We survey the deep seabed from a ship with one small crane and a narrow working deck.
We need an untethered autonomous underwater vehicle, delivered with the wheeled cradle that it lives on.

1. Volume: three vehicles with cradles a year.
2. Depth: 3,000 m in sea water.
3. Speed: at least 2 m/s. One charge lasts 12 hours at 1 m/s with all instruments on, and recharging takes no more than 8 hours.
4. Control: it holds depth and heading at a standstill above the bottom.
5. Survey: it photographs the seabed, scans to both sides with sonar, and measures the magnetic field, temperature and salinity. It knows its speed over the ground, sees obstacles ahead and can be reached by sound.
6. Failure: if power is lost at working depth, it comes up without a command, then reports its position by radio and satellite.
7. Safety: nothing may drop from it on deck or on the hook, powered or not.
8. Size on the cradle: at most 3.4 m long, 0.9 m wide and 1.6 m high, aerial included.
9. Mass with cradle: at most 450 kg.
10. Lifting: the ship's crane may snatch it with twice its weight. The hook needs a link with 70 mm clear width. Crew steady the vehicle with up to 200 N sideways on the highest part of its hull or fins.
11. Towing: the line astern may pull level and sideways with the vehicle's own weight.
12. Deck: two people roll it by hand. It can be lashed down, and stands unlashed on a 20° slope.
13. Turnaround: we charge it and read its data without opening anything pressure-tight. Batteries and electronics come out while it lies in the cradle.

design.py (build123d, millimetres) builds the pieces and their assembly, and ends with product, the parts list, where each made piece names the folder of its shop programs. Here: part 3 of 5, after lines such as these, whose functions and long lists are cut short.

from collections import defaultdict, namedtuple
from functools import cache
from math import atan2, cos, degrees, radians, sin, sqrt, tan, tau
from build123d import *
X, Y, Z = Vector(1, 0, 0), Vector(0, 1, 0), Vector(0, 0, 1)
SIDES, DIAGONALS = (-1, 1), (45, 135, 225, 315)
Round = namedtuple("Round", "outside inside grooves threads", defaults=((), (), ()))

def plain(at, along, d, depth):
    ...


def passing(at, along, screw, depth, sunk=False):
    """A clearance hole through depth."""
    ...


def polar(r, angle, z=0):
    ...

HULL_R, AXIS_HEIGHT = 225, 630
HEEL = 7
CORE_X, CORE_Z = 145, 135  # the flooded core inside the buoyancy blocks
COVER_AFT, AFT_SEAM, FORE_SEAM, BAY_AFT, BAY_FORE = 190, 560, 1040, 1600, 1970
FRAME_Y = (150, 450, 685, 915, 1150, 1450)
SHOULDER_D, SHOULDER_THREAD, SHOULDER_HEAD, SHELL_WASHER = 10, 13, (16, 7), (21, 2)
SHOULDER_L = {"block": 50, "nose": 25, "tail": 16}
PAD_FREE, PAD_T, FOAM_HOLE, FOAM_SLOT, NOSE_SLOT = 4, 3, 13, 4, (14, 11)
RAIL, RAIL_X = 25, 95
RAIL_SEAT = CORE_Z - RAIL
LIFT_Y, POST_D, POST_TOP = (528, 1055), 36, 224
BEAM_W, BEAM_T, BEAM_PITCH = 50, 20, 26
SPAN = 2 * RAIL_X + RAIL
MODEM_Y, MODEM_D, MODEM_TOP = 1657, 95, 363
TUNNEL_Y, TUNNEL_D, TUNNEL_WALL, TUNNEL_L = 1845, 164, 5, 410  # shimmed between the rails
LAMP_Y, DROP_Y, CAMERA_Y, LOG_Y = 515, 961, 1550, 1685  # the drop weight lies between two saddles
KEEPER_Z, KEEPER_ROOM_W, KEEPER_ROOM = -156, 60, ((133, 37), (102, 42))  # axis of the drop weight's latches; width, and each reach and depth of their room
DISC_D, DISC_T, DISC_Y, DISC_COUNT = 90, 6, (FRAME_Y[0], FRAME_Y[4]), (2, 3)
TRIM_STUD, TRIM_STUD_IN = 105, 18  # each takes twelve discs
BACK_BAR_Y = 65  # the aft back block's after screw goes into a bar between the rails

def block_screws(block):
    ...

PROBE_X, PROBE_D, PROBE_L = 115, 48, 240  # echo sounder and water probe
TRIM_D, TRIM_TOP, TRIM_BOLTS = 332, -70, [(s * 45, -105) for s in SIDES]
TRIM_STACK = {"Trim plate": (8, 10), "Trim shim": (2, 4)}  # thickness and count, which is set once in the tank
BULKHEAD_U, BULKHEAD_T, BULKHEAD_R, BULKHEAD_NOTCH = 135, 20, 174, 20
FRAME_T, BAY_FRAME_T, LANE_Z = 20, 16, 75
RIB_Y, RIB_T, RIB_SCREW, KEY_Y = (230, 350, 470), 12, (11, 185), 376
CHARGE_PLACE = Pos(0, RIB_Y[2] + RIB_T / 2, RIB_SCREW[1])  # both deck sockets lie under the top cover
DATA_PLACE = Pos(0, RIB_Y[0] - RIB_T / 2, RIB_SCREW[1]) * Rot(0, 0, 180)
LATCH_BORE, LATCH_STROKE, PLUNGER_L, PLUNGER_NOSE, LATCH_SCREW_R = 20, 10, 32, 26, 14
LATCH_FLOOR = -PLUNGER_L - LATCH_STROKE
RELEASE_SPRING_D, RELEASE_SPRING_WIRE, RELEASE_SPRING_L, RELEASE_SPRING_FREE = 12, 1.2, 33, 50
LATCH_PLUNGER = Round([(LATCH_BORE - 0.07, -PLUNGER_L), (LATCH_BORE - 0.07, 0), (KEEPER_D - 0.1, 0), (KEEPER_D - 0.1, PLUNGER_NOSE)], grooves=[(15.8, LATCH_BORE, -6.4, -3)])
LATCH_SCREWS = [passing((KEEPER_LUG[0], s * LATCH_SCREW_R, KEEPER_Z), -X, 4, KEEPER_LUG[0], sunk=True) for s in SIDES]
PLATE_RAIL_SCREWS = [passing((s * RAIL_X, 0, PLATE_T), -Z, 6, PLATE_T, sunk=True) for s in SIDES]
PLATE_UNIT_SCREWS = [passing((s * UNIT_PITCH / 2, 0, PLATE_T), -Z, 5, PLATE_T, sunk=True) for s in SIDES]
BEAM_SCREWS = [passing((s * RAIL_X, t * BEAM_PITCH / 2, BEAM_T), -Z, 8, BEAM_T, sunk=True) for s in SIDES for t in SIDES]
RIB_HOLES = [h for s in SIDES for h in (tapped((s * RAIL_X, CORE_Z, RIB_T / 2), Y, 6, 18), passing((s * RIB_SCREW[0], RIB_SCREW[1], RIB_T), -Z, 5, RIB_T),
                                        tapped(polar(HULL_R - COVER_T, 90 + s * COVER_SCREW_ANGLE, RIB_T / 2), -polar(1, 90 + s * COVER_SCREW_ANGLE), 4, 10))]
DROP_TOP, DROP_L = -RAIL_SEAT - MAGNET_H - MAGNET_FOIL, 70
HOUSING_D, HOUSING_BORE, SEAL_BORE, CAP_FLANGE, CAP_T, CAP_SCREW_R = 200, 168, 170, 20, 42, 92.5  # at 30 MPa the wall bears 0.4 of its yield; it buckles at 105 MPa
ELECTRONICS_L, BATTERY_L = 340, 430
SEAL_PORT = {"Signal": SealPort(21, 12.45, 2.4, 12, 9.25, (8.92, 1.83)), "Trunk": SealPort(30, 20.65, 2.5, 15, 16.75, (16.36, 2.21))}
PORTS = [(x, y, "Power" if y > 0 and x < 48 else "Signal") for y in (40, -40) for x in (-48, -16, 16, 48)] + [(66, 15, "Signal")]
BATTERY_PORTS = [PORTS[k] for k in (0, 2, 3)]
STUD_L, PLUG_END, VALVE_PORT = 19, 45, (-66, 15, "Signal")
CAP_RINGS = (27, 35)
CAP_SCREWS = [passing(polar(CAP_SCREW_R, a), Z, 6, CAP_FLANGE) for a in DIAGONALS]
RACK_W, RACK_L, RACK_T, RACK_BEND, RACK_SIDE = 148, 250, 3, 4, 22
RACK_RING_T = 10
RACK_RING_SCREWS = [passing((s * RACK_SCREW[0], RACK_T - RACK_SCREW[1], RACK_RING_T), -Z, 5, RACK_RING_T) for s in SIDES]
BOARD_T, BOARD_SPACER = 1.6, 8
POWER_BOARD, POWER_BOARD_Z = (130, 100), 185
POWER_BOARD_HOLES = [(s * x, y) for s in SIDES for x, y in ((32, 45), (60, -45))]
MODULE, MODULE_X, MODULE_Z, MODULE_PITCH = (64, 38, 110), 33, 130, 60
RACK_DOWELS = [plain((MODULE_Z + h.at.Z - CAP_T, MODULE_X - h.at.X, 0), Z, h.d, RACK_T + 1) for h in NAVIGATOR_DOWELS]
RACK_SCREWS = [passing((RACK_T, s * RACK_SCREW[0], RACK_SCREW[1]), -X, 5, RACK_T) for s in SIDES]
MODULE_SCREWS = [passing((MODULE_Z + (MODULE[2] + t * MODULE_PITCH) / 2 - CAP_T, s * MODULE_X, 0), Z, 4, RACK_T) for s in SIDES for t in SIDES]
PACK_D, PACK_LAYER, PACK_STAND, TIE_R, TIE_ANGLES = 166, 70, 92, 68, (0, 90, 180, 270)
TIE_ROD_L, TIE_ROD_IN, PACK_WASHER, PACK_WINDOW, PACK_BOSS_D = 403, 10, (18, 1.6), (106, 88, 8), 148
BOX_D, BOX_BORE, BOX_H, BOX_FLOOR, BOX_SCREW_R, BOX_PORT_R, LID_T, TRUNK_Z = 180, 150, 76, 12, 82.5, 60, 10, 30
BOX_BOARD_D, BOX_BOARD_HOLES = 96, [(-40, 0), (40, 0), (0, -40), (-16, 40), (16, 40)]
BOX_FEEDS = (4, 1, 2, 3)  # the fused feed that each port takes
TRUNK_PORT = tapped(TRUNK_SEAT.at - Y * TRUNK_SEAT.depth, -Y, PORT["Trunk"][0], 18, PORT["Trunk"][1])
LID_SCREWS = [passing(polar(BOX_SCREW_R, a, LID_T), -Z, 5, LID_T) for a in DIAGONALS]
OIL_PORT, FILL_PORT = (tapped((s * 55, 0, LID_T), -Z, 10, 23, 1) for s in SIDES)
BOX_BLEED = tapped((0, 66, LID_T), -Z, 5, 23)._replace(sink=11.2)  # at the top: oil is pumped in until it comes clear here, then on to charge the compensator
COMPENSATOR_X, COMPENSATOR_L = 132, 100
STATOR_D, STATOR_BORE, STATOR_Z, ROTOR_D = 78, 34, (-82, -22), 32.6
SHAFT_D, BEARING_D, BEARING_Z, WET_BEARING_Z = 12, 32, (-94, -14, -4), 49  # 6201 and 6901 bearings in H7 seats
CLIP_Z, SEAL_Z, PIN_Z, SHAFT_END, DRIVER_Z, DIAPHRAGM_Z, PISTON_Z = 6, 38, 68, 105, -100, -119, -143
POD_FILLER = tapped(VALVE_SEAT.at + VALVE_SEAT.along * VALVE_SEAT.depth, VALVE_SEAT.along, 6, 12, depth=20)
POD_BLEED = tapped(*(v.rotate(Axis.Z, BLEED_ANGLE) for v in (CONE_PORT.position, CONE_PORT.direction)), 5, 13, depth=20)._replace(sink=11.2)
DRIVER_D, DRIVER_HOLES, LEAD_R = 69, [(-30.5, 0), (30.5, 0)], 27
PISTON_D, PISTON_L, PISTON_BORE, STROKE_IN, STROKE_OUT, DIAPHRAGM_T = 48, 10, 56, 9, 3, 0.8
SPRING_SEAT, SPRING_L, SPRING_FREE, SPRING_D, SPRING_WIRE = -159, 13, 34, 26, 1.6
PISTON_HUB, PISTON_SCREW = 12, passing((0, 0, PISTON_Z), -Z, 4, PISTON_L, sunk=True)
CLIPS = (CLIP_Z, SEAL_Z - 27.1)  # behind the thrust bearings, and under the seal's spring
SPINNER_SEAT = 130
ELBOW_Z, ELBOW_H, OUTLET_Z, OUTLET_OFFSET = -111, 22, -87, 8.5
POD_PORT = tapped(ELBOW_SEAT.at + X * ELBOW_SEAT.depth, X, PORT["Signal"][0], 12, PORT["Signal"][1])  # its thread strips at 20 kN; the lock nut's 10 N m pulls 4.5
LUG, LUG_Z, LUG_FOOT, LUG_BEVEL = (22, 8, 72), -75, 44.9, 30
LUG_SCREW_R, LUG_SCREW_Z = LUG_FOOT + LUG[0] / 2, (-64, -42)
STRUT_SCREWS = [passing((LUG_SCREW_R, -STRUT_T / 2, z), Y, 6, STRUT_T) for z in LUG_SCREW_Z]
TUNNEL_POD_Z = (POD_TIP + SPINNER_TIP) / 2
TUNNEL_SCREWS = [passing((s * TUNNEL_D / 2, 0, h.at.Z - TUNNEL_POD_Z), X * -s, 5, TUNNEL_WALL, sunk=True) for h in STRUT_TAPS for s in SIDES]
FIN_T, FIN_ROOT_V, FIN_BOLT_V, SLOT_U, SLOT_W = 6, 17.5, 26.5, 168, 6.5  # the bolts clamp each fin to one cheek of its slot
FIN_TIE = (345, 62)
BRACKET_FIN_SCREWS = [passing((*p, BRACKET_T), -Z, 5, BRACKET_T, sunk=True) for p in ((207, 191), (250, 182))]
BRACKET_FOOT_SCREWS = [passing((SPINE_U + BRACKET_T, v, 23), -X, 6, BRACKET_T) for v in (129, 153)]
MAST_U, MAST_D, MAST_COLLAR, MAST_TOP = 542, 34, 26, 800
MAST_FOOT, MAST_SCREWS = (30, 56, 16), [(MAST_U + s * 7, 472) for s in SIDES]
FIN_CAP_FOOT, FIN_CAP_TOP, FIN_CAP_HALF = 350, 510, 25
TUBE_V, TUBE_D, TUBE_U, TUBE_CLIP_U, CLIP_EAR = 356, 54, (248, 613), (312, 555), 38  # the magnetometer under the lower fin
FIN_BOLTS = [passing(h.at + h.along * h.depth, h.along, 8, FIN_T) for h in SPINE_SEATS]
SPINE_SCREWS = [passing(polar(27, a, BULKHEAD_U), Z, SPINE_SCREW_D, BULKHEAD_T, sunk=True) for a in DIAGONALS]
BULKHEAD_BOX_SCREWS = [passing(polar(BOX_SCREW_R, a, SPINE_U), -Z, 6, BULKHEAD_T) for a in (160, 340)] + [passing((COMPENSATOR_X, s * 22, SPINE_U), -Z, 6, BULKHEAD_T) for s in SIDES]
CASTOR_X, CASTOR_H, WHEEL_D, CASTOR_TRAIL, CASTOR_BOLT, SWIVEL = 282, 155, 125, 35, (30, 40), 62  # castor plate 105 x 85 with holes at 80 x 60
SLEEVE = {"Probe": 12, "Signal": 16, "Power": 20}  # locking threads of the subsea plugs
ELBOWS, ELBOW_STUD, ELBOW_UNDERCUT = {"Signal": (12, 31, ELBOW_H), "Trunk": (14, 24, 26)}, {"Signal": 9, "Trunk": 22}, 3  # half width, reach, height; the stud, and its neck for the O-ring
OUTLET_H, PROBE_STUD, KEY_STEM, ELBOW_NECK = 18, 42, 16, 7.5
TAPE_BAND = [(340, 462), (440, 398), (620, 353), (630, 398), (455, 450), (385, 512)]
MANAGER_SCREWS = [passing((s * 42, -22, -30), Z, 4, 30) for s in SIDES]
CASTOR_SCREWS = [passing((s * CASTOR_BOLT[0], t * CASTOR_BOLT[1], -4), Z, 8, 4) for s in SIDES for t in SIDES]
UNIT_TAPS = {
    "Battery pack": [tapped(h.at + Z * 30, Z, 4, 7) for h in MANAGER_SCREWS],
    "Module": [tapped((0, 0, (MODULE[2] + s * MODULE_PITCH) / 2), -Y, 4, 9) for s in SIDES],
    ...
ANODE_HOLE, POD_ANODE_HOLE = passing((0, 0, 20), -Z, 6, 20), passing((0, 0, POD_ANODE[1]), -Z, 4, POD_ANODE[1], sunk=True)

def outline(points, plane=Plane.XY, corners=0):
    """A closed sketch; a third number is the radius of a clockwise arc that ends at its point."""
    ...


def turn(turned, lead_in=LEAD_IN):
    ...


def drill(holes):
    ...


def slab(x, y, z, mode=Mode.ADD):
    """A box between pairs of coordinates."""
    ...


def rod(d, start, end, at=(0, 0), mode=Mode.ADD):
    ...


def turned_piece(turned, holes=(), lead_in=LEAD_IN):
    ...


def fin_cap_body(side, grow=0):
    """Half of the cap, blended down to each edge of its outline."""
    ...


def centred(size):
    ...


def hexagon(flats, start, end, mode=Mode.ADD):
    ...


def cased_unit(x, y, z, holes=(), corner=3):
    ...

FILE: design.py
def make_probe():
    socket = [(SLEEVE["Probe"], -PROBE_STUD - 20), (SLEEVE["Probe"], -PROBE_STUD)]
    return turned_piece(Round([*socket, (16, -PROBE_STUD), (16, 0), (PROBE_D, 0), (PROBE_D, PROBE_L)]))


def make_compensator():
    return turned_piece(Round([(70, 0), (70, 80), (50, 88), (12, 88), (12, COMPENSATOR_L)]), UNIT_TAPS["Compensator"])


def make_hose_fitting():
    with BuildPart() as piece:
        hexagon(14, 0, 6)
        rod(10, -20, 14)
    return piece.part


def make_pod_fill_valve():
    with BuildPart() as piece:
        hexagon(10, 0, 4)
        turn(Round([(6, -9), (6, 4), (8, 4), (8, 7), (6, 8)]), 0)
    return piece.part


def make_key_switch():
    with BuildPart() as piece:
        slab(centred(40), centred(40), (-55, -12))
        rod(30, -12, 1)
        rod(KEY_STEM + 0.5, -10, 1, mode=Mode.SUBTRACT)
        drill(UNIT_TAPS["Key switch"])
    return piece.part


def make_key():
    with BuildPart() as piece:
        turn(Round([(KEY_STEM, -10), (KEY_STEM, 0), (50, 0), (50, 10), (40, 14)]))
        extrude(outline([(-20, 10), (22, 10), (17, 30), (2, 32), (-14, 22)], Plane.XZ, corners=3), amount=6, both=True)
    return piece.part


def make_magnetometer():
    front, end = TUBE_U
    with BuildPart() as piece:
        turn(Round([(14, front - 8), (14, front), (40, front), (TUBE_D, front + 16, 24), (TUBE_D, end - 8), (TUBE_D - 2, end - 8), (TUBE_D - 2, end)]))
        hexagon(12, end, end + 6)  # vent plug
        drill([plain(polar(19, a, end), -Z, 4, 3) for a in (90, 270)])  # the end cap's spanner holes
    return piece.part


def make_tube_clip():
    with BuildPart() as piece:
        rod(TUBE_D + 1.6, -11, 11)
        slab((TUBE_D / 2 - 2, CLIP_EAR + 8), centred(FIN_T + 3), (-11, 11))
        rod(TUBE_D - 0.3, -11, 11, mode=Mode.SUBTRACT)
        slab((0, CLIP_EAR + 8), centred(FIN_T), (-11, 11), Mode.SUBTRACT)
        drill([passing((CLIP_EAR, 5, 0), -Y, 5, 10)])
    return piece.part


def make_mast():
    wide, high, thick = MAST_FOOT
    with BuildPart() as piece:
        turn(Round([(MAST_D + 1.5, 0.5), (MAST_D + 1.5, MAST_COLLAR), (MAST_D, MAST_COLLAR), (MAST_D, MAST_TOP - FIN_CAP_TOP - 12), (0, MAST_TOP - FIN_CAP_TOP, 19)]))
        with Locations(*[Plane(polar(MAST_D / 2, a, 8), z_dir=polar(1, a)) for a in DIAGONALS]):  # the collar's screws
            Cylinder(2.5, 4)
        slab(centred(wide), centred(thick), (-high, 1))
        slab(centred(wide), centred(FIN_T), (-high, -25), Mode.SUBTRACT)
        drill([passing((u - MAST_U, -thick / 2, v - FIN_CAP_TOP), Y, 4, 5, sunk=True) for u, v in MAST_SCREWS] + UNIT_TAPS["Mast"])
    return piece.part


def make_strobe(start, end):
    with BuildPart() as piece:
        with BuildSketch(Plane.XY.offset(start)):
            SlotOverall(74, 30)
        extrude(amount=end - start)
        if start:
            fillet(piece.edges().group_by(Axis.Z)[-1], 6)
    return piece.part


def make_action_camera():
    with BuildPart() as piece:
        slab(centred(62), centred(34), (0, 54))
        fillet(piece.edges(), 6)
        slab((-27, 1), (15, 28), (20, 48))  # lens port
        slab(centred(44), (-19, 12), (53, 59))  # latch
        slab(centred(44), (-18, -15.5), (9, 45), Mode.SUBTRACT)  # screen
        with Locations((-32, 0, 28)):
            Cylinder(5, 8, rotation=(0, 90, 0))
    return piece.part


def make_camera_mount():
    with BuildPart() as piece:
        slab(centred(26), (-30, 2), (0, 4))
        slab(centred(16), (-8, 8), (4, 22))
        with Locations((-12, 0, 12)):
            Cylinder(4, 56, rotation=(0, 90, 0))
        with Locations((-42, 0, 12)):
            Cylinder(9, 10, rotation=(0, 90, 0))
    return piece.part


def make_tape():
    with BuildPart() as piece:
        add([fin_cap_body(s, 0.6) for s in SIDES])
        extrude(outline(TAPE_BAND), amount=50, both=True, mode=Mode.INTERSECT)
        add([fin_cap_body(s) for s in SIDES], mode=Mode.SUBTRACT)
    return piece.part


def castor_plate():
    return cased_unit(centred(85), centred(105), (-4, 0), CASTOR_SCREWS, corner=10)


def castor_fork(top, trail):
    axle = WHEEL_D / 2 - CASTOR_H
    with BuildPart() as fork:
        extrude(outline([(30, top), (-30, top), (-trail - 16, axle - 4), (-trail + 16, axle - 4, -17)], Plane.YZ), amount=26, both=True)
        slab(centred(52), (-trail - 82, -trail), (-70, -64))  # the brake pedal, which reaches round the wheel
        slab(centred(45), (-trail - 66, 100), (-CASTOR_H, top - 5), Mode.SUBTRACT)
        with Locations((0, -trail, axle)):
            Cylinder(6, 64, rotation=(0, 90, 0))
    return fork.part


def make_fixed_castor():
    with BuildPart() as piece:
        add([castor_plate(), castor_fork(-4, 0)])
    return piece.part


def make_swivel_plate():
    with BuildPart() as piece:
        add(castor_plate())
        turn(Round([(26, -21), (26, -17.2), (16, -17.2), (16, -12), (70, -12), (70, -4)]), 0)
    return piece.part


def make_swivel_fork():
    with BuildPart() as piece:
        add(castor_fork(-12.1, CASTOR_TRAIL))
        rod(16.2, -20, 0, mode=Mode.SUBTRACT)
    return piece.part


def make_wheel():
    with BuildPart() as piece:
        half = [(6.1, 22), (15, 22), (17, 8), (44, 8), (48, 18), (WHEEL_D / 2 - 10, 18)]
        revolve(outline([*half, *((r, -z) for r, z in reversed(half))], Plane.XZ), Axis.Z)
    return piece.part


def make_tyre():
    return turned_piece(Round([(WHEEL_D - 12, -18), (WHEEL_D, -10, 9), (WHEEL_D, 10), (WHEEL_D - 12, 18, 9)], [(WHEEL_D - 20, -18), (WHEEL_D - 20, 18)]), lead_in=0)


# ================================================================ Where each copy goes, in the order of assembly
# Nuts have nylon rings, and screws in tapped holes take medium thread locker. The pods' threaded pieces and the screws that come out for service take anti-seize paste;
# the shell screws have a nylon patch.
PLACES, BODIES, LINERS = defaultdict(list), {"hull and cradle": []}, {}
JOINS, JOINTS, STOPS, SPRINGS, BENDS, DRIVES, HARNESSES = ([] for _ in range(7))
CRADLE = Pos(0, 0, AXIS_HEIGHT)
VEHICLE = CRADLE * Rot(0, -HEEL, 0)
HERE = Location()


def frame_at(origin, x, z):
    return Plane(Vector(origin), x_dir=x, z_dir=z).location


def across(y):
    """For plates and round pieces that stand across the hull, with their z pointing aft from y."""
    return frame_at((0, y, 0), X, -Y)


def facing_forward(y):
    return frame_at((0, y, 0), -X, Y)


def point(frame, p):
    return [round(v, 3) for v in (frame * Pos(Vector(p))).position]


def heading(frame, way):
    return [round(v, 6) for v in (frame * Pos(Vector(way).normalized())).position - frame.position]


class Group:
    """A sub-assembly, laid out in its own frame."""

    def __init__(self, name, frame):
        self.name, self.frame, self.steps = name, frame, []

    def copy(self, piece, at=HERE, body=None):
        PLACES[piece].append(self.frame * at)
        name = f"{piece}-{len(PLACES[piece])}"
        if body:
            BODIES.setdefault(body, []).append(name)
        return name

    def step(self, names, way, travel, **more):
        self.steps.append({"put": names, "from": heading(self.frame, way), "travel": travel, **more} if self.steps else {"put": names})
        return names

    def put(self, piece, at=HERE, way=Z, travel=60, body=None, **joins):
        name = self.step([self.copy(piece, at, body)], way, travel)[0]
        for how, others in joins.items():
            JOINS.extend([name, other, how] for other in ([others] if isinstance(others, str) else others))
        return name

    def screws(self, piece, holes, at=HERE, body=None):
        """A screw in the mouth of each hole."""
        ways = defaultdict(list)
        for h in holes:
            ways[tuple(heading(at, -h.along))].append(self.copy(piece, at * Plane(h.at, z_dir=-h.along).location, body))
        for way, names in ways.items():
            self.step(names, way, int(piece.rpartition("x")[2]) + 4)
        return names[-1]

    def take(self, group, way=Z, travel=100, **more):
        first = not self.steps
        self.steps.append({"group": group.name, "steps": group.steps})
        self.steps.append({"put": ["@" + group.name]}) if first else self.step(["@" + group.name], way, travel, **more)

    def end(self, on, by, at, out, frame=HERE, **more):
        """Where a cable ends on a bought unit."""
        return {"on": on, "by": by, "at": point(self.frame * frame, at), "out": heading(self.frame * frame, out), **more}

    def socket(self, kind, at):
        """A bulkhead socket; gives its leads inside, and what its plug needs."""
        name = self.put(kind + " socket", at, heading(at, Z), 50)
        return self.end(name, "lead", (0, 0, -STUD_L), -Z, at, pitch=0), (kind, name, self.frame * at)

    def elbow(self, name, kind, at):
        """A right-angle connector, with its lock nut and O-ring on its stud."""
        parts = (("connector", 0), ("lock nut", 0), ("port ring", -SEAL_PORT[kind].depth / 2))
        return self.step([self.copy(f"{name} {piece}", at * Pos(0, 0, z)) for piece, z in parts], heading(at, Z), 25)[0]

    def plug(self, kind, socket, place):
        at = self.frame.inverse() * place
        return self.end(self.put(kind + " plug", at, heading(at, Z), 18), "mould", (0, 0, PLUG_END), Z, at)

    def wire(self, name, after, a, b, via, cores, cable=None, lengths=None, pins=None, twisted=False):
        """One harness from a to b. via: points, and (copy, point, way) where it is tied to a mount or bonded with polyurethane. pins: at b, if not 1, 2, 3 and so on."""
        cut = iter(CUT_LENGTHS.get(lengths or name, ()))
        run, holds = ["a", next(cut, 0)], {}
        for v in via:
            if isinstance(v, tuple) and isinstance(v[0], str):
                how = {"tie": v[0]} if v[0].startswith("Tie mount") else {"by": "glue", "on": v[0]}
                holds[f"t{len(holds) + 1}"] = {**how, "at": point(self.frame, v[1]), "along": heading(self.frame, v[2])}
                run += [f"t{len(holds)}", next(cut, 0)]
            else:
                run.append(point(self.frame, v))
        if a.get("by") == "lead" and b.get("by") != "screw":  # leads are threaded first, and their housing goes on after
            b = {**b, "fitted_in_place": True, "keyed": "numbered sleeve"}
        harness = {"name": name, "after": after, "ends": {"a": a, "b": b}, "holds": holds, "runs": [{"via": [*run, "b"], "cover": "twisted"} if twisted else [*run, "b"]]}
        if cable:
            harness["cables"] = [{"kind": cable[0], "d": cable[1], "from": "a", "to": "b"}]
            if cores:
                harness["cables"][0]["cores"] = [[net, str(k), str(k), f"{colour} {size}", amps] for k, (net, size, colour, amps) in enumerate(cores, 1)]
        else:
            harness["wires"] = [[net, f"a.{k}", f"b.{pins[k - 1] if pins else k}", f"{size} {colour} PTFE", amps] for k, (net, size, colour, amps) in enumerate(cores, 1)]
        HARNESSES.append(harness)


# Supply rails and what they feed:
#   +48V   13S16P lithium-ion pack, 2.6 kWh, through the battery manager's 35 A fuse and contactor (32 A without end, 50 A for 10 s), on two cores a pole.
#          All loads at their rating take 27 A, and 30 A from a pack run down to 42 V; all five pods at their peak take 47 A.
#          The red magnetic key closes the contactor, and pulling it stops the drives and computers.
#   VTHR   +48V behind each power board's switch, which a leak or the watchdog opens. Each pod has its own 7.5 A fuse there (VPOD1 to 4): four aft,
#          by the trunk and the junction box, and one forward. Each pod's driver board feeds its stator and reads its Hall sensors.
#   VLINK  +48V behind a 15 A fuse, by the link cable to the forward power board: 8 A.
#   VMODEM +48V behind a 3 A fuse, to the acoustic modem.
#   VAUX   +48V behind a 2 A fuse, switched low while the watchdog timer is fed: aft the lamp, forward the magnet that holds the drop weight.
#   +12V   4 A from each power board's 5 A converter to its two modules, which supply their own sensors: they take 3.2 A forward and 1.5 A aft.
#   CHARGE 54.6 V at 10 A from the socket under the top cover to the battery manager, which also reads its housing's leak probe and won't charge a wet pack.
#   The acoustic modem, the radio and the strobe have reserve cells, and go on reporting when the main supply is lost.
#   One CAN pair runs with every supply cable, and its nodes bear 58 V. The pods' branch is cut off with VTHR. The junction board and the mission computer terminate it.
#   100 Mbit/s Ethernet joins the camera, the mission computer, the sonar processor's switch and the data socket; the camera's flash pulse goes the same way to the lamp.
def bus(plus, size, amps, signal="AWG22"):
    return [(plus, size, "red", amps), ("GND", size, "black", amps), ("CANH", signal, "white", 0.05), ("CANL", signal, "blue", 0.05)]


POD_AMPS, MODEM_AMPS, MODULE_AMPS, LINK_AMPS, MAIN_AMPS = 4.5, 1.5, 2, 8, 32


def main_feed(size, signal):
    plus, minus, high, low = bus("+48V", size, MAIN_AMPS / 2, signal)
    return [plus, minus, high, plus, minus, low]


def pod_feeds(size, signal):
    return [*[("GND", size, "black", POD_AMPS)] * 4, ("PODH", signal, "white", 0.05), *((f"VPOD{k + 1}", size, "red", POD_AMPS) for k in range(4)), ("PODL", signal, "blue", 0.05)]


def pod_branch(k, size, signal):
    """A pod's four cores, by their names in the pod and on the boards that feed it."""
    return [(f"VPOD>VPOD{k}", size, "red", POD_AMPS), ("GND", size, "black", POD_AMPS), ("CANH>PODH", signal, "white", 0.05), ("CANL>PODL", signal, "blue", 0.05)]


BOW_FEED = [(net.rpartition(">")[2], *core) for net, *core in pod_branch(1, "AWG18", "AWG22")]  # behind the socket, in the order of the bow pod's plug
PHASES = [(net, "AWG20", colour, 5) for net, colour in (("U", "yellow"), ("V", "green"), ("W", "blue"))]
HALLS = [(net, "AWG26", colour, 0.02) for net, colour in (("+3V3", "red"), ("GND", "black"), ("H1", "yellow"), ("H2", "green"), ("H3", "blue"))]
SERIAL = [("+12V", "AWG22", "red", 0.5), ("GND", "AWG22", "black", 0.5), ("A", "AWG22", "white", 0.05), ("B", "AWG22", "blue", 0.05)]
TRANSDUCER = [(net, "AWG22", colour, 0.1) for net, colour in (("PING+", "red"), ("PING-", "black"), ("ECHO+", "white"), ("ECHO-", "blue"))]
ETHERNET = [(net, "AWG26", colour, 0.02) for net, colour in (("TX+", "orange"), ("TX-", "white"), ("RX+", "green"), ("RX-", "grey"))]
FLASH = [("FLASH", "AWG26", "yellow", 0.02), ("FLASHRET", "AWG26", "brown", 0.02)]
CAMERA = [("+12V", "AWG26", "red", 0.5), ("GND", "AWG26", "black", 0.5), *ETHERNET, *FLASH]
AUX = [("VAUX", "AWG22", "red", 1), ("AUXLOW", "AWG22", "black", 1)]
LEAK = [("LEAK", "AWG26", "white", 0.01), ("GND", "AWG26", "black", 0.01)]
KEY_LOOP = [("KEY", "AWG22", "red", 0.1), ("COIL", "AWG22", "black", 0.1)]
MAIN_CABLE, TRUNK_CABLE, LINK_CABLE = ("4x4 + 2x0.5 PUR subsea cable", 12), ("8x1.5 + 2x0.5 PUR subsea cable", 11.5), ("2x2.5 + 4 twisted pairs PUR subsea hybrid cable", 10)
CHARGE_CABLE, POD_CABLE, DATA_CABLE = ("4x1.5 star-quad PUR subsea cable", 8.5), ("4x0.75 star-quad PUR subsea cable", 6.5), ("Cat5e PUR subsea cable, water-blocked", 6)
SENSOR_CABLE, LAMP_CABLE, PAIR_CABLE = ("4x0.34 screened PUR cable", 5), ("4x0.34 PUR subsea cable", 5), ("2x0.34 PUR subsea cable", 4.5)
WET_COAX, DRY_COAX = ("coax 50 ohm, water-blocked, PUR jacket", 4.5), ("coax RG316", 3)
CUT_LENGTHS = {  # free lengths between the ends and ties of each harness
    "control port 1": [110], "control port 2": [115], "control port 3": [110], "control port 4": [125], "aerial port": [103], "sensor port": [118],
    "navigation port 1": [110], "navigation port 2": [115], "navigation port 3": [130], "navigation port 4": [125],
    "control port 3 data": [130], "control port 4 data": [130], "control port 9 data": [120], "navigation port 1 data": [160],
    "battery leak probe": [75], "trunk leads": [42], "battery cable": [285, 310, 205], "deck data cable": [135, 210], "release cable": [245, 175, 165, 170, 110],
    "module supply": [70], "leak probe": [150], "pack leads": [47], "battery output": [123], "battery charge": [128], "battery key": [133],
    "pod leads": [73], "oil hose": [135], "trunk cable": [160],
    "phases": [65], "Hall leads": [70], "supply": [50], "pod cable": [150, 180], "port pod cable": [150, 235],
    "antenna lead": [270, 102, 102, 65, 320], "magnetometer cable": [120, 53, 72, 235],
    "starboard array cable": [285], "port array cable": [235], "key cable": [140, 180], "charge cable": [189], "bow pod cable": [245],
    "modem cable": [125], "Doppler log cable": [150], "camera cable": [150], "water probe cable": [346], "echo sounder cable": [358],
    "link cable": [240, 165, 155, 165, 155, 155, 155, 165, 155, 155, 230], "lamp cable": [275, 170, 130, 140],
}


def bearing(group, size, z, way, travel, body, shaft):
    rings = group.step([group.copy(f"Bearing {size} inner", Pos(0, 0, z), body), group.copy(f"Bearing {size} outer", Pos(0, 0, z))], way, travel)
    JOINS.append([rings[0], shaft, "press"])
    return rings[1]


def lee(frame):
    """1 if the pod's y points to starboard or down, else -1."""
    return 1 if Vector(heading(frame, Y)).dot(X - Z) > 0 else -1


def fit_compensator(pod, name):
    """The piston floats between the spring and the oil."""
    cap, body, frame = Group(name + " compensator", pod.frame), name + " piston", pod.frame
    diaphragm = pod.put("Diaphragm", HERE, -Z, 20)
    pod.put("Slip washer", HERE, -Z, 30)
    guide = cap.put("Vented cap", Rot(0, 0, 90))
    stem = cap.put("Piston stem", HERE, -Z, 25, body)
    spring = cap.put("Piston spring", Pos(0, 0, SPRING_SEAT))
    piston = cap.put("Piston", body=body)
    screw = cap.screws("Sunk screw M4x16", [PISTON_SCREW], body=body)
    pod.take(cap, -Z, 30)
    seat, top = (point(frame, (0, 0, z)) for z in (SPRING_SEAT, SPRING_SEAT + SPRING_L))
    JOINTS.append({"name": body, "type": "slide", "on": "hull and cradle", "moves": body, "at": seat, "axis": heading(frame, Z), "range": [-STROKE_OUT, STROKE_IN], "holds_by": "load"})
    STOPS.extend([{"joint": body, "at": -STROKE_OUT, "between": [piston, guide]}, {"joint": body, "at": STROKE_IN, "between": [stem, guide]}])
    SPRINGS.append({"copy": spring, "from": ["hull and cradle", seat], "to": [body, top]})
    BENDS.extend([[diaphragm, piston], [diaphragm, screw]])


def build_pod(name, frame, hand, spin):
    """An oil-filled thruster; hand says on which face of the fin its outboard lug lies."""
    body, turned = name + " rotor", Rot(0, 0, spin)
    pod, core, cone = (Group(f"{name} {part}", frame) for part in ("pod", "cartridge", "seal cone"))
    tube = pod.put("Pod tube")
    for a in (0, 180):  # TIG fillets on the side away from the fin
        pod.put("Pod lug", Rot(0, 0, a) * Pos(LUG_SCREW_R, hand * (FIN_T + LUG[1]) / 2, LUG_Z) * Rot(0, 0, 90 - 90 * hand) * Pos(-LUG[0] / 2, 0, 0), polar(1, a), 20, weld=tube)
    pod.put("Front carrier", travel=120, press=tube)
    stator = pod.put("Stator", travel=100, glue=tube)
    driver_at = Pos(0, 0, DRIVER_Z) * Rot(180, 0, 0)
    pod.put("Board insulator", Pos(0, 0, DRIVER_Z), -Z)
    driver = pod.put("Driver board", driver_at, -Z)
    pod.screws("Cap screw M3x8", [plain((*p, BOARD_T), -Z, 3, 0) for p in DRIVER_HOLES], driver_at)
    seat = POD_PORT.at
    elbow = pod.elbow("Pod", "Signal", frame_at(seat, Z, -X))
    for ref, cores, s, what in (("J2", PHASES, -1, "phases"), ("J3", HALLS, 1, "Hall leads")):
        pod.wire(f"{name} {what}", elbow, pod.end(stator, "lead", (0, s * LEAD_R, STATOR_Z[0]), -Z, pitch=0), {"board": driver, "ref": ref},
                 [(0, s * LEAD_R, DRIVER_Z), (0, s * 25, -116), (0, s * 19, -126)], cores, lengths=what)
    pod.wire(f"{name} supply", elbow, pod.end(elbow, "lead", seat + X * ELBOW_STUD["Signal"], X, pitch=0), {"board": driver, "ref": "J1"},
             [(-23, 0, -116), (-10, 0, -129)], bus("VPOD", "AWG18", POD_AMPS), lengths="supply")

    shaft = core.put("Shaft", turned, body=body)
    thrust = [bearing(core, 6201, z, Z, 130, body, shaft) for z in BEARING_Z[1:]]
    for z in CLIPS:
        core.put("Shaft clip", Pos(0, 0, z), -X, 20, body)
    rear = core.put("Rear carrier", HERE, -Z, 140, press=thrust)
    core.put("O ring 80x2", Pos(0, 0, -3.9), -Z, 110)
    rotor = core.put("Rotor", Pos(0, 0, STATOR_Z[0] + 2), -Z, 90, body, glue=shaft)
    bearing(core, 6201, BEARING_Z[0], -Z, 20, body, shaft)  # its outer ring floats in the front carrier
    core.put("Seal head", Pos(0, 0, SEAL_Z), Z, 100, body, press=shaft)
    pod.take(core, Z, 120)
    aside = Rot(0, 0, 90 * lee(frame))
    housing = cone.put("Rear cone", aside)
    cone.put("Seal seat", Pos(0, 0, SEAL_Z), -Z, 45, press=housing)
    cone.put("O ring 37x1.5", Pos(0, 0, 20.75), -Z, 20)
    pod.take(cone, Z, 110)
    JOINS.append([bearing(pod, 6901, WET_BEARING_Z, Z, 60, body, shaft), housing, "press"])
    pod.put("Bearing retainer")
    pod.put("Drive pin", turned * frame_at((-12, 0, PIN_Z), Y, X), polar(1, spin), 30, body, press=shaft)

    fit_compensator(pod, name)
    for piece, h in (("Pod fill valve", POD_FILLER), ("Oil plug", POD_BLEED)):
        pod.put(piece, aside * Plane(h.at, z_dir=-h.along).location, heading(aside, -h.along), 12)

    JOINTS.append({"name": name, "type": "hinge", "on": "hull and cradle", "moves": body, "at": point(frame, (0, 0, 0)), "axis": heading(frame, Z)})
    # At 2.5 m/s each stern propeller gives about 39 N for 1.4 N m at 1,000 rpm
    DRIVES.append({"joint": name, "by": [stator, rotor], "rated": 1.6, "peak": 3, "speed": 6600, "brake": False})  # direct drive, 1,100 rpm
    return pod, pod.end(elbow, "mould", (seat.X - ELBOW_H, -hand * OUTLET_OFFSET, OUTLET_Z), -X)


def fit_propeller(group, at, name, piece, spin):
    """The pin drives the hub. The spinner seats on the shaft's end, and its screw is set with thread locker."""
    body, aft = name + " rotor", heading(at, Z)
    group.put(piece, at * Rot(0, 0, spin), aft, 42, body)
    group.put("Spinner", at, aft, 15, body)
    screw = group.screws("Cap screw M5x35", [plain((0, 0, SPINNER_SEAT), -Z, 5, 0)], at, body)
    JOINS.append([screw, BODIES[body][0], "glue"])


def fit_board(group, piece, spacer, at, holes):
    up = heading(at, Z)
    group.step([group.copy(spacer, at * Pos(*p, -BOARD_SPACER)) for p in holes], up, 80)
    board = group.put(piece, at, up, 80)
    group.screws("Cap screw M3x6", [plain((*p, BOARD_T), -Z, 3, 0) for p in holes], at)
    return board


def start_cap(name, frame, piece, ports, kinds=()):
    cap = Group(name, frame)
    plate = cap.put(piece)
    for z in CAP_RINGS:
        cap.put("O ring 164x3.5", Pos(0, 0, z), Z, 25)  # NBR 90 Shore, squeezed 20%
    if ports:  # the rubber liners insulate each housing from the frame, so it has an anode of its own
        outside = frame_at((0, 0, 0), Y, -Z)
        cap.put("Relief valve", Pos(*VALVE_PORT[:2]) * outside, -Z, 20)
        cap.put("Anode", outside, -Z)
        cap.screws("Cap screw M6x30", [ANODE_HOLE], outside)
    for x, y, _ in ports[len(kinds):]:
        cap.put("Port plug", frame_at((x, y, 0), Y, -Z), -Z, 20)
    return cap, plate, [cap.socket(kind, frame_at((x, y, 0), Y, -Z)) for (x, y, _), kind in zip(ports, kinds)]


def close_housing(name, cap, tube, length):
    housing = Group(name + " housing", cap.frame)
    shell = housing.put(tube, Pos(0, 0, CAP_FLANGE))
    for y in FRAME_Y:
        z = (cap.frame.inverse() * VEHICLE * Pos(0, y, 0)).position.Z
        if 0 < z < length + CAP_FLANGE:
            LINERS[y] = housing.put("Clamp liner", Pos(0, 0, z - FRAME_T / 2), Z if z > length / 2 else -Z, 200, glue=shell)
    housing.take(cap, -Z, length + 20)
    housing.screws("Cap screw M6x30", CAP_SCREWS)
    far = Pos(0, 0, length + 2 * CAP_FLANGE) * Rot(180, 0, 0)
    housing.take(start_cap(name + " blank cap", cap.frame * far, "Blank cap", [])[0], Z, 40)
    housing.screws("Cap screw M6x30", CAP_SCREWS, far)
    return housing


# What a socket's leads go to: its kind; the power board's connector, the cores and their pins; a module, by the plug's place across the rack, and the cores
Lead = namedtuple("Lead", "kind ref feed pins x signals", defaults=(None,) * 5)
CONTROL_LEADS = [Lead("Power", "J1", main_feed("AWG12", "AWG16")), Lead("Trunk", "J2", pod_feeds("AWG16", "AWG22")),
                 Lead("Link", "J3", bus("VLINK", "AWG14", LINK_AMPS, "AWG16"), x=14, signals=ETHERNET + FLASH), Lead("Lamp", "J4", AUX, x=32, signals=FLASH),
                 Lead("Coax"), Lead("Signal", signals=SERIAL), Lead("Sonar", signals=TRANSDUCER), Lead("Sonar", signals=TRANSDUCER), Lead("Data", x=46, signals=ETHERNET)]
NAVIGATION_LEADS = [Lead("Link", "J1", bus("+48V", "AWG14", LINK_AMPS, "AWG16"), (1, 2, 3, 6), 24, ETHERNET + FLASH), Lead("Feed", "J2", BOW_FEED, (6, 1, 5, 10)),
                    Lead("Power", "J8", bus("VMODEM", "AWG22", MODEM_AMPS)), Lead("Release", "J4", AUX), *[Lead("Signal", signals=SERIAL)] * 3, Lead("Data", signals=CAMERA)]


def build_electronics(name, frame, modules, leads):
    """A power board over two bought modules, on a rack that draws out with the connector cap."""
    cap, plate, sockets = start_cap(name + " rack", frame, "Connector cap", PORTS, [lead.kind for lead in leads])
    rack_at, ring_at, row = frame_at((0, RACK_T, CAP_T), Z, -Y), Pos(0, 0, CAP_T + RACK_L), heading(frame, X)
    rack = cap.put("Rack", rack_at)
    cap.screws("Cap screw M5x12", RACK_SCREWS, rack_at)
    cap.put("Rack ring", ring_at)
    cap.screws("Cap screw M5x20", RACK_RING_SCREWS, ring_at)
    cap.step([cap.copy("Nut M5", ring_at * frame_at((h.at.X, h.at.Y, -RACK_T), X, -Z)) for h in RACK_RING_SCREWS], -Z, 12)
    cap.put("O ring 161x3.5", ring_at * Pos(0, 0, RACK_RING_T / 2), Z, 15)  # squeezed 9%, it holds the ring in the bore without play
    if modules[0] == "Inertial navigator":
        for h in RACK_DOWELS:
            cap.put("Navigator dowel", rack_at * Pos(h.at), -Y, 15, press=rack)
    units = [cap.put(piece, Pos(s * MODULE_X, 0, MODULE_Z), -Y) for s, piece in zip(SIDES, modules)]
    cap.screws("Button screw M4x10", MODULE_SCREWS, rack_at)
    board = fit_board(cap, "Power board", "Rack spacer", frame_at((0, RACK_T + BOARD_SPACER, POWER_BOARD_Z), X, Y), POWER_BOARD_HOLES)
    probe = cap.put("Leak probe", Pos(0, -68, CAP_T), glue=plate)
    for k, (lead, (x, y, size), (inner, _)) in enumerate(zip(leads, PORTS, sockets), 1):
        port, mouth = f"{name} port {k}", (x, y, CAP_T + 5)
        if lead.ref:
            cap.wire(port, probe, inner, {"board": board, "ref": lead.ref}, [mouth], lead.feed, pins=lead.pins)
        if y < 0:
            plug = {"Coax": "SMA", "Data": "JST GH 8", "Signal": "JST XH 4", "Sonar": "JST XH 4"}[lead.kind]
            cap.wire(port, probe, inner, cap.end(units[x > 0], plug, (x, -24, MODULE_Z), -Z, row=row), [mouth], lead.signals,
                     None if lead.signals else DRY_COAX, "sensor port" if lead.signals else "aerial port", twisted=bool(lead.signals))
        elif lead.signals:  # they leave the socket under its feed, and pass through the rack's window
            y -= {"Power": 4.8, "Signal": 3}[size] * bool(lead.ref)
            cap.wire(port + " data", probe, cap.end(inner["on"], "lead", (x, y, STUD_L), Z, pitch=0), cap.end(units[1], f"JST GH {len(lead.signals)}", (lead.x, -9, MODULE_Z), -Z, row=row),
                     [(x, y, CAP_T + 3), ((x + 2 * lead.x) / 3, 2, CAP_T + 40), (lead.x, -8, MODULE_Z - 22)], lead.signals, twisted=True)
    rear = MODULE_Z + MODULE[2]
    for s, unit, ref in zip(SIDES, units, ("J5", "J6")):
        cap.wire(f"{unit} supply", probe, {"board": board, "ref": ref}, cap.end(unit, "JST XH 4", (s * MODULE_X, -18, rear), Z, row=row),
                 [(s * MODULE_X, 12, rear + 15), (s * MODULE_X, -2, rear + 25), (s * MODULE_X, -16, rear + 15)], bus("+12V", "AWG22", MODULE_AMPS), lengths="module supply")
    cap.wire(f"{name} leak probe", probe, cap.end(probe, "lead", (0, -68, CAP_T + 6), Z, pitch=0), {"board": board, "ref": "J7"},
             [(0, -55, CAP_T + 30), (0, 0, CAP_T + 36), (0, 15, CAP_T + 55)], LEAK, lengths="leak probe")
    return close_housing(name, cap, "Electronics tube", ELECTRONICS_L), [s[1] for s in sockets]


def fit_pack_plate(cap, z):
    plate = Group(f"pack plate {len(PLACES['Pack plate']) + 1} with its ring", cap.frame * Pos(0, 0, z))
    plate.put("Pack plate")
    plate.put("O ring 161x3.5", Pos(0, 0, RACK_RING_T / 2), Z, 15)
    cap.take(plate, Z, CAP_T + TIE_ROD_L - z)


def build_battery(frame):
    cap, plate, sockets = start_cap("battery stack", frame, "Battery cap", BATTERY_PORTS, ("Power", "Feed", "Signal"))
    face, bilge = CAP_T + PACK_STAND, Pos(polar(74, 288, CAP_T)) * Rot(0, 0, 18)
    probe = cap.put("Leak probe", bilge, glue=plate)
    for piece, z, travel in (("Tie rod", CAP_T + TIE_ROD_L - TIE_ROD_IN, 15), ("Pack spacer", CAP_T, TIE_ROD_L)):
        cap.step([cap.copy(piece, Pos(polar(TIE_R, a, z))) for a in TIE_ANGLES], Z, travel)
    fit_pack_plate(cap, face - RACK_RING_T)
    cells = Group("battery pack", frame * Pos(0, 0, face))
    pack = cells.put("Battery pack")
    manager = cells.put("Battery manager", HERE, -Z)
    cells.screws("Cap screw M4x35", MANAGER_SCREWS)
    cap.take(cells, Z, 330)
    end = face + 4 * PACK_LAYER
    fit_pack_plate(cap, end)
    for piece, z in (("Wide washer M6", end + RACK_RING_T), ("Nut M6", end + RACK_RING_T + PACK_WASHER[1])):  # 1 kN a rod: 5 MPa on the acetal
        last = cap.step([cap.copy(piece, Pos(polar(TIE_R, a, z))) for a in TIE_ANGLES], Z, 15)[-1]
    cap.wire("pack leads", last, cap.end(pack, "lead", (-5, 30, face), -Z), cap.end(manager, "screw", (-5, -4, face - 22), Y, row=heading(frame, X)),
             [(-5, 22, face - 18)], [*bus("PACK", "AWG12", MAIN_AMPS / 2)[:2]] * 2, pins=(1, 3, 2, 4))
    cap.wire("battery leak probe", last, cap.end(probe, "lead", (0, 0, 6), Z, bilge, pitch=0), cap.end(manager, "JST PH 2", (23, -28, face - 30), -Z, row=heading(frame, X)), [], LEAK)
    for (x, y, _), socket, at, (what, by, cores) in zip(BATTERY_PORTS, sockets, (-36, 18, 40), (
            ("output", "Mega-Fit 2x3", main_feed("AWG12", "AWG16")), ("charge", "JST VH 4", bus("CHARGE", "AWG16", 10)), ("key", "JST XH 2", KEY_LOOP))):
        cap.wire("battery " + what, last, socket[0], cap.end(manager, by, (at, -4, face - 18), Y, row=heading(frame, X)), [(x, y, CAP_T + 20), (at, y - 6, face - 28)], cores)
    return close_housing("battery", cap, "Battery tube", BATTERY_L), [s[1] for s in sockets]

def build_junction_box():
    box = Group("junction box", VEHICLE * facing_forward(-BULKHEAD_U))
    box.put("Junction box")
    sockets = [box.socket("Thruster", frame_at(polar(BOX_PORT_R, a), X, -Z)) for a in DIAGONALS]
    elbow_at = frame_at(TRUNK_PORT.at, Z, Y)
    elbow = box.elbow("Trunk", "Trunk", elbow_at)
    box.step([box.copy("Signal nut", Pos(polar(BOX_PORT_R, a, BOX_FLOOR))) for a in DIAGONALS], Z, 80)  # nuts back up the threads in the acetal
    box.put("Power nut", frame_at((0, BOX_BORE / 2 - 1.4, TRUNK_Z), X, -Y), -Y, 15)
    board = fit_board(box, "Junction board", "Box spacer", Pos(0, 0, BOX_FLOOR + BOARD_SPACER), BOX_BOARD_HOLES)
    last = box.steps[-1]["put"][-1]
    box.wire("trunk leads", last, box.end(elbow, "lead", (0, 0, -ELBOW_STUD["Trunk"]), -Z, elbow_at, pitch=0), {"board": board, "ref": "J1"}, [], pod_feeds("AWG16", "AWG22"))
    for k, a in enumerate(DIAGONALS):
        box.wire(f"pod leads {k + 1}", last, sockets[k][0], {"board": board, "ref": f"J{k + 2}"}, [polar(BOX_PORT_R, a, 42), polar(47, a, 55)],
                 pod_branch(BOX_FEEDS[k], "AWG18", "AWG22"), lengths="pod leads")
    lid = Group("box lid", box.frame * Pos(0, 0, BOX_H))
    lid.put("Box lid")
    lid.put("O ring 144x3.5", Pos(0, 0, -4.5), -Z, 15)
    fitting = lid.put("Hose fitting", Pos(OIL_PORT.at), Z, 15)
    lid.put("Fill valve", Pos(FILL_PORT.at), Z, 25)
    lid.put("Bleed screw", Pos(BOX_BLEED.at), Z, 20)
    box.take(lid, Z, 20)
    box.screws("Cap screw M5x20", LID_SCREWS, Pos(0, 0, BOX_H))
    return box, [s[1] for s in sockets], box.end(elbow, "mould", (ELBOWS["Trunk"][1], 0, 15), X, elbow_at), lid.end(fitting, "fitting", OIL_PORT.at + Z * 14, Z)


def fin_frame(angle):
    return Rot(0, angle, 0) * frame_at((0, 0, 0), -Y, -X)


# Stern thrusters: name, angle round the hull, fin, hand of the lugs, propeller and its angle, port on the junction box
STERN = [("upper", 0, "Upper fin", 1, "Black propeller left", 96, 1), ("starboard", 90, "Side fin", 1, "Tan propeller right", 46, 2),
         ("lower", 180, "Lower fin", 1, "Black propeller right", 28, 3), ("port", -90, "Side fin", -1, "Tan propeller left", 61, 0)]


def fit_sensor(vehicle, piece, y, turn=0, angle=0):
    """A unit on its plate, across the lower rails or, at 180 degrees, under the upper ones."""
    at = Rot(0, angle, 0) * Pos(0, y, -RAIL_SEAT)
    mount = Group(piece.lower(), VEHICLE * at)
    mount.put("Sensor plate")
    unit = mount.put(piece, HERE, -Z, 40)
    mount.screws("Sunk screw M5x16", PLATE_UNIT_SCREWS)
    vehicle.take(mount, heading(at, Z), 280)
    vehicle.screws("Sunk screw M6x16", PLATE_RAIL_SCREWS, at)
    return mount.end(unit, "mould", polar(8, turn, OUTLET_H), polar(1, turn))


def along_hull(angle, base, x=0):
    return Rot(0, angle, 0) * frame_at((x, 0, base), Y, Z)


def build_top_ladder(ends):
    top = Group("top ladder", VEHICLE)
    top.step([top.copy(piece, along_hull(0, CORE_Z - RAIL / 2, s * RAIL_X)) for s, piece in zip(SIDES, ("Upper rail", "Starboard upper rail"))], Z, 0)
    top.put("Back bar", Pos(0, BACK_BAR_Y, CORE_Z - RAIL / 2))
    top.screws("Sunk screw M8x40", [plain((s * SPAN / 2, BACK_BAR_Y, CORE_Z - RAIL / 2), X * -s, 8, 0) for s in SIDES])
    for y in LIFT_Y:
        top.put("Lifting beam", Pos(0, y, CORE_Z))
        top.screws("Sunk screw M8x40", BEAM_SCREWS, Pos(0, y, CORE_Z))
        top.put("Lifting post", Pos(0, y, CORE_Z + BEAM_T))
        top.put("Nut M16", frame_at((0, y, CORE_Z), X, -Z), -Z, 25)
    for y in RIB_Y:
        top.put("Cover rib", across(y + RIB_T / 2))
        top.screws("Cap screw M6x40", [plain((s * RAIL_X, y, RAIL_SEAT), Z, 6, 0) for s in SIDES])
        if y == RIB_Y[1]:
            switch = top.put("Key switch", Pos(0, KEY_Y, HULL_R))
        else:
            piece, at = ("Charge socket", CHARGE_PLACE) if y == RIB_Y[2] else ("Deck data socket", DATA_PLACE)
            ends[piece] = top.end(top.put(piece, at), "mould", (0, 13, -20), -Z, at)
            top.put("Blanking plug", at * frame_at((20, 15, 0), Y, X), heading(at, X), 18)
        top.screws("Cap screw M5x20", [h for h in RIB_HOLES if not h.tap], facing_forward(y - RIB_T / 2) if y == RIB_Y[0] else across(y + RIB_T / 2))
    ends["modem"] = fit_sensor(top, "Acoustic modem", MODEM_Y, -90, 180)
    return top, switch


def build_tunnel():
    at = frame_at((0, TUNNEL_Y, TUNNEL_POD_Z), Y, -Z)
    tunnel = Group("bow tunnel", VEHICLE * at)
    pod, outlet = build_pod("bow", tunnel.frame, 1, 0)
    tunnel.take(pod)
    for a in (0, 180):
        tunnel.put("Tunnel strut", Rot(0, 0, a), polar(1, a - 90), 30)
        tunnel.screws("Button screw M6x16", STRUT_SCREWS, Rot(0, 0, a))
    fit_propeller(tunnel, HERE, "bow", "Tunnel propeller", 0)
    tunnel.put("Tunnel", Pos(0, 0, TUNNEL_POD_Z), Z, 400)
    tunnel.screws("Sunk screw M5x12", TUNNEL_SCREWS, Pos(0, 0, TUNNEL_POD_Z))
    return tunnel, outlet


def build_tail(ends, holds):
    tail, aft = Group("tail", VEHICLE), across(0)
    holds["bulkhead"] = tail.put("Tail bulkhead", aft)
    tail.put("Tail spine", aft, -Y)
    tail.screws("Sunk screw M12x40", SPINE_SCREWS, aft)
    box, ports, ends["trunk"], lid = build_junction_box()
    tail.take(box, Y, 40)
    oil_at = Pos(COMPENSATOR_X, 0, 0) * facing_forward(-BULKHEAD_U)
    compensator = tail.put("Compensator", oil_at, Y)
    last = tail.screws("Cap screw M6x30", BULKHEAD_BOX_SCREWS, aft)
    tail.wire("oil hose", last, lid, tail.end(compensator, "fitting", (0, 0, COMPENSATOR_L), Z, oil_at), [(62, -10, 0), (94, 8, 0), (126, -10, 0)], None, ("PU hose 6x4", 6))
    for _, angle, piece, *_ in STERN:
        holds[piece] = tail.put(piece, fin_frame(angle), heading(fin_frame(angle), Y), 40)
    tail.screws("Cap screw M8x20", FIN_BOLTS, aft)
    for name, angle, _, hand, *_ in STERN:
        at = fin_frame(angle)
        holds[name] = tie_mounts(tail, [point(at, (*FIN_TIE, -hand * FIN_T / 2))], heading(at, Z * -hand), Y, POD_CABLE)
    upper, lower = fin_frame(0), fin_frame(180)
    tail.put("Fin bracket", upper * Pos(0, 0, FIN_T / 2), -X, 30)
    tail.screws("Cap screw M6x16", BRACKET_FOOT_SCREWS, upper * Pos(0, 0, FIN_T / 2))
    tail.screws("Sunk screw M5x10", BRACKET_FIN_SCREWS, upper * Pos(0, 0, FIN_T / 2))
    mast_at = upper * frame_at((MAST_U, FIN_CAP_TOP, 0), X, Y)
    ends["antenna"] = tail.end(tail.put("Antenna mast", mast_at), "mould", (-MAST_FOOT[0] / 2, 0, -17), -X, mast_at)
    tail.screws("Sunk screw M4x16", [plain((*p, MAST_FOOT[2] / 2), -Z, 4, 0) for p in MAST_SCREWS], upper)
    sensor = Group("magnetometer", VEHICLE * lower * frame_at((0, TUBE_V, 0), -Y, X))
    tube = sensor.put("Magnetometer")
    for u in TUBE_CLIP_U:
        sensor.put("Tube clip", Pos(0, 0, u), Z, TUBE_U[1] - u + 25, clamp=tube)
    ends["magnetometer"] = sensor.end(tube, "mould", (0, 0, TUBE_U[0] - 8), -Z)
    tail.take(sensor, -Z, 30)
    tail.screws("Cap screw M5x16", [plain((u, TUBE_V - CLIP_EAR, FIN_T / 2 + 1.5), -Z, 5, 0) for u in TUBE_CLIP_U], lower)
    tail.step([tail.copy("Nut M5", lower * frame_at((u, TUBE_V - CLIP_EAR, -FIN_T / 2 - 1.5), X, -Z)) for u in TUBE_CLIP_U], -X, 12)
    return tail, ports


def fit_trim(vehicle):
    at, stack = facing_forward(BAY_FORE), 0
    for piece, (t, count) in reversed(TRIM_STACK.items()):
        for _ in range(count):
            vehicle.put(piece, at * Pos(0, 0, stack), -Z, 130)
            stack += t
    vehicle.screws("Bolt M10x130", [plain((*p, stack), -Z, 10, 0) for p in TRIM_BOLTS], at)
    vehicle.step([vehicle.copy("Nut M10", across(BAY_FORE - FRAME_T) * Pos(*p)) for p in TRIM_BOLTS], -Y, 30)


def fit_ballast(vehicle, magnet):
    """All of it goes in from below, with the vehicle in its cradle."""
    for y, count in zip(DISC_Y, DISC_COUNT):
        at = frame_at((0, y, -CORE_Z), X, -Z)
        vehicle.put("Trim stud", Pos(0, y, TRIM_STUD_IN - CORE_Z), -Z, TRIM_STUD + 5)
        for k in range(count):
            vehicle.put("Trim disc", at * Pos(0, 0, k * DISC_T), -Z, 100)
        vehicle.put("Nut M10", at * Pos(0, 0, count * DISC_T), -Z, 100)
    ballast = Group("drop weight", VEHICLE * Pos(0, DROP_Y, DROP_TOP))
    ballast.put("Drop weight", magnet=magnet)
    ballast.put("Release spring", Pos(0, 0, -RELEASE_SPRING_L))
    vehicle.take(ballast, -Z, 90, turn={"at": point(ballast.frame, (0, 0, 0)), "axis": heading(ballast.frame, Z), "angle": 90})


def build_latch(side):
    """A keeper lug with its depth latch. It is set with a 0.15 mm feeler under the weight's rim before its screws are tightened."""
    body = ("starboard" if side > 0 else "port") + " latch"
    latch = Group(body + " on its lug", VEHICLE * frame_at((side * (RAIL_X - RAIL / 2), DROP_Y, 0), X * -side, Z))
    at = frame_at((0, 0, KEEPER_Z), Y, X)
    barrel = latch.put("Latch barrel", at)
    spring = latch.put("Release spring", at * Pos(0, 0, LATCH_FLOOR), X)
    sealed = Group(body + " plunger", latch.frame * at)
    plunger = sealed.put("Latch plunger", body=body)
    sealed.put("O ring 15.5x2.5", Pos(0, 0, sum(LATCH_PLUNGER.grooves[0][2:]) / 2), Z, 35, body)  # greased, and squeezed 16%
    latch.take(sealed, X, 40)
    lug = latch.put("Keeper lug", HERE, X, 30)
    latch.screws("Sunk screw M4x16", LATCH_SCREWS)
    seat, top = (point(sealed.frame, (0, 0, z)) for z in (LATCH_FLOOR, LATCH_FLOOR + RELEASE_SPRING_L))
    JOINTS.append({"name": body, "type": "slide", "on": "hull and cradle", "moves": body, "at": top, "axis": heading(sealed.frame, -Z), "range": [0, LATCH_STROKE], "holds_by": "load"})
    STOPS.extend([{"joint": body, "at": 0, "between": [plunger, lug]}, {"joint": body, "at": LATCH_STROKE, "between": [plunger, barrel]}])
    SPRINGS.append({"copy": spring, "from": ["hull and cradle", seat], "to": [body, top]})
    return latch


def bay(k):
    return (FRAME_Y[k] + FRAME_Y[k + 1]) / 2


def fit_shell_screws(vehicle, kind, holes, at):
    screw = f"Shell screw M8x{SHOULDER_L[kind] + SHOULDER_THREAD}"
    vehicle.step([vehicle.copy("Shell pad", at * Plane(h.at, z_dir=-h.along).location) for h in holes], heading(at, -holes[0].along), 50)
    vehicle.screws(screw, [h._replace(at=h.at - h.along * PAD_T) for h in holes], at)


def fit_block(vehicle, piece, block, at, fillers=()):
    if fillers:
        bonded = Group(f"{piece.lower()} {len(PLACES[piece]) + 1} with its fillers", VEHICLE)
        name = last = bonded.put(piece, at)
        for filler, place in fillers:
            last = bonded.put(filler, place, heading(at, -Z), glue=last if filler == "Gap filler" else name)
        vehicle.take(bonded, heading(at, Z), 250)
    else:
        name = vehicle.put(piece, at, heading(at, Z), 250)
    fit_shell_screws(vehicle, "block", block_screws(block), at)
    return name
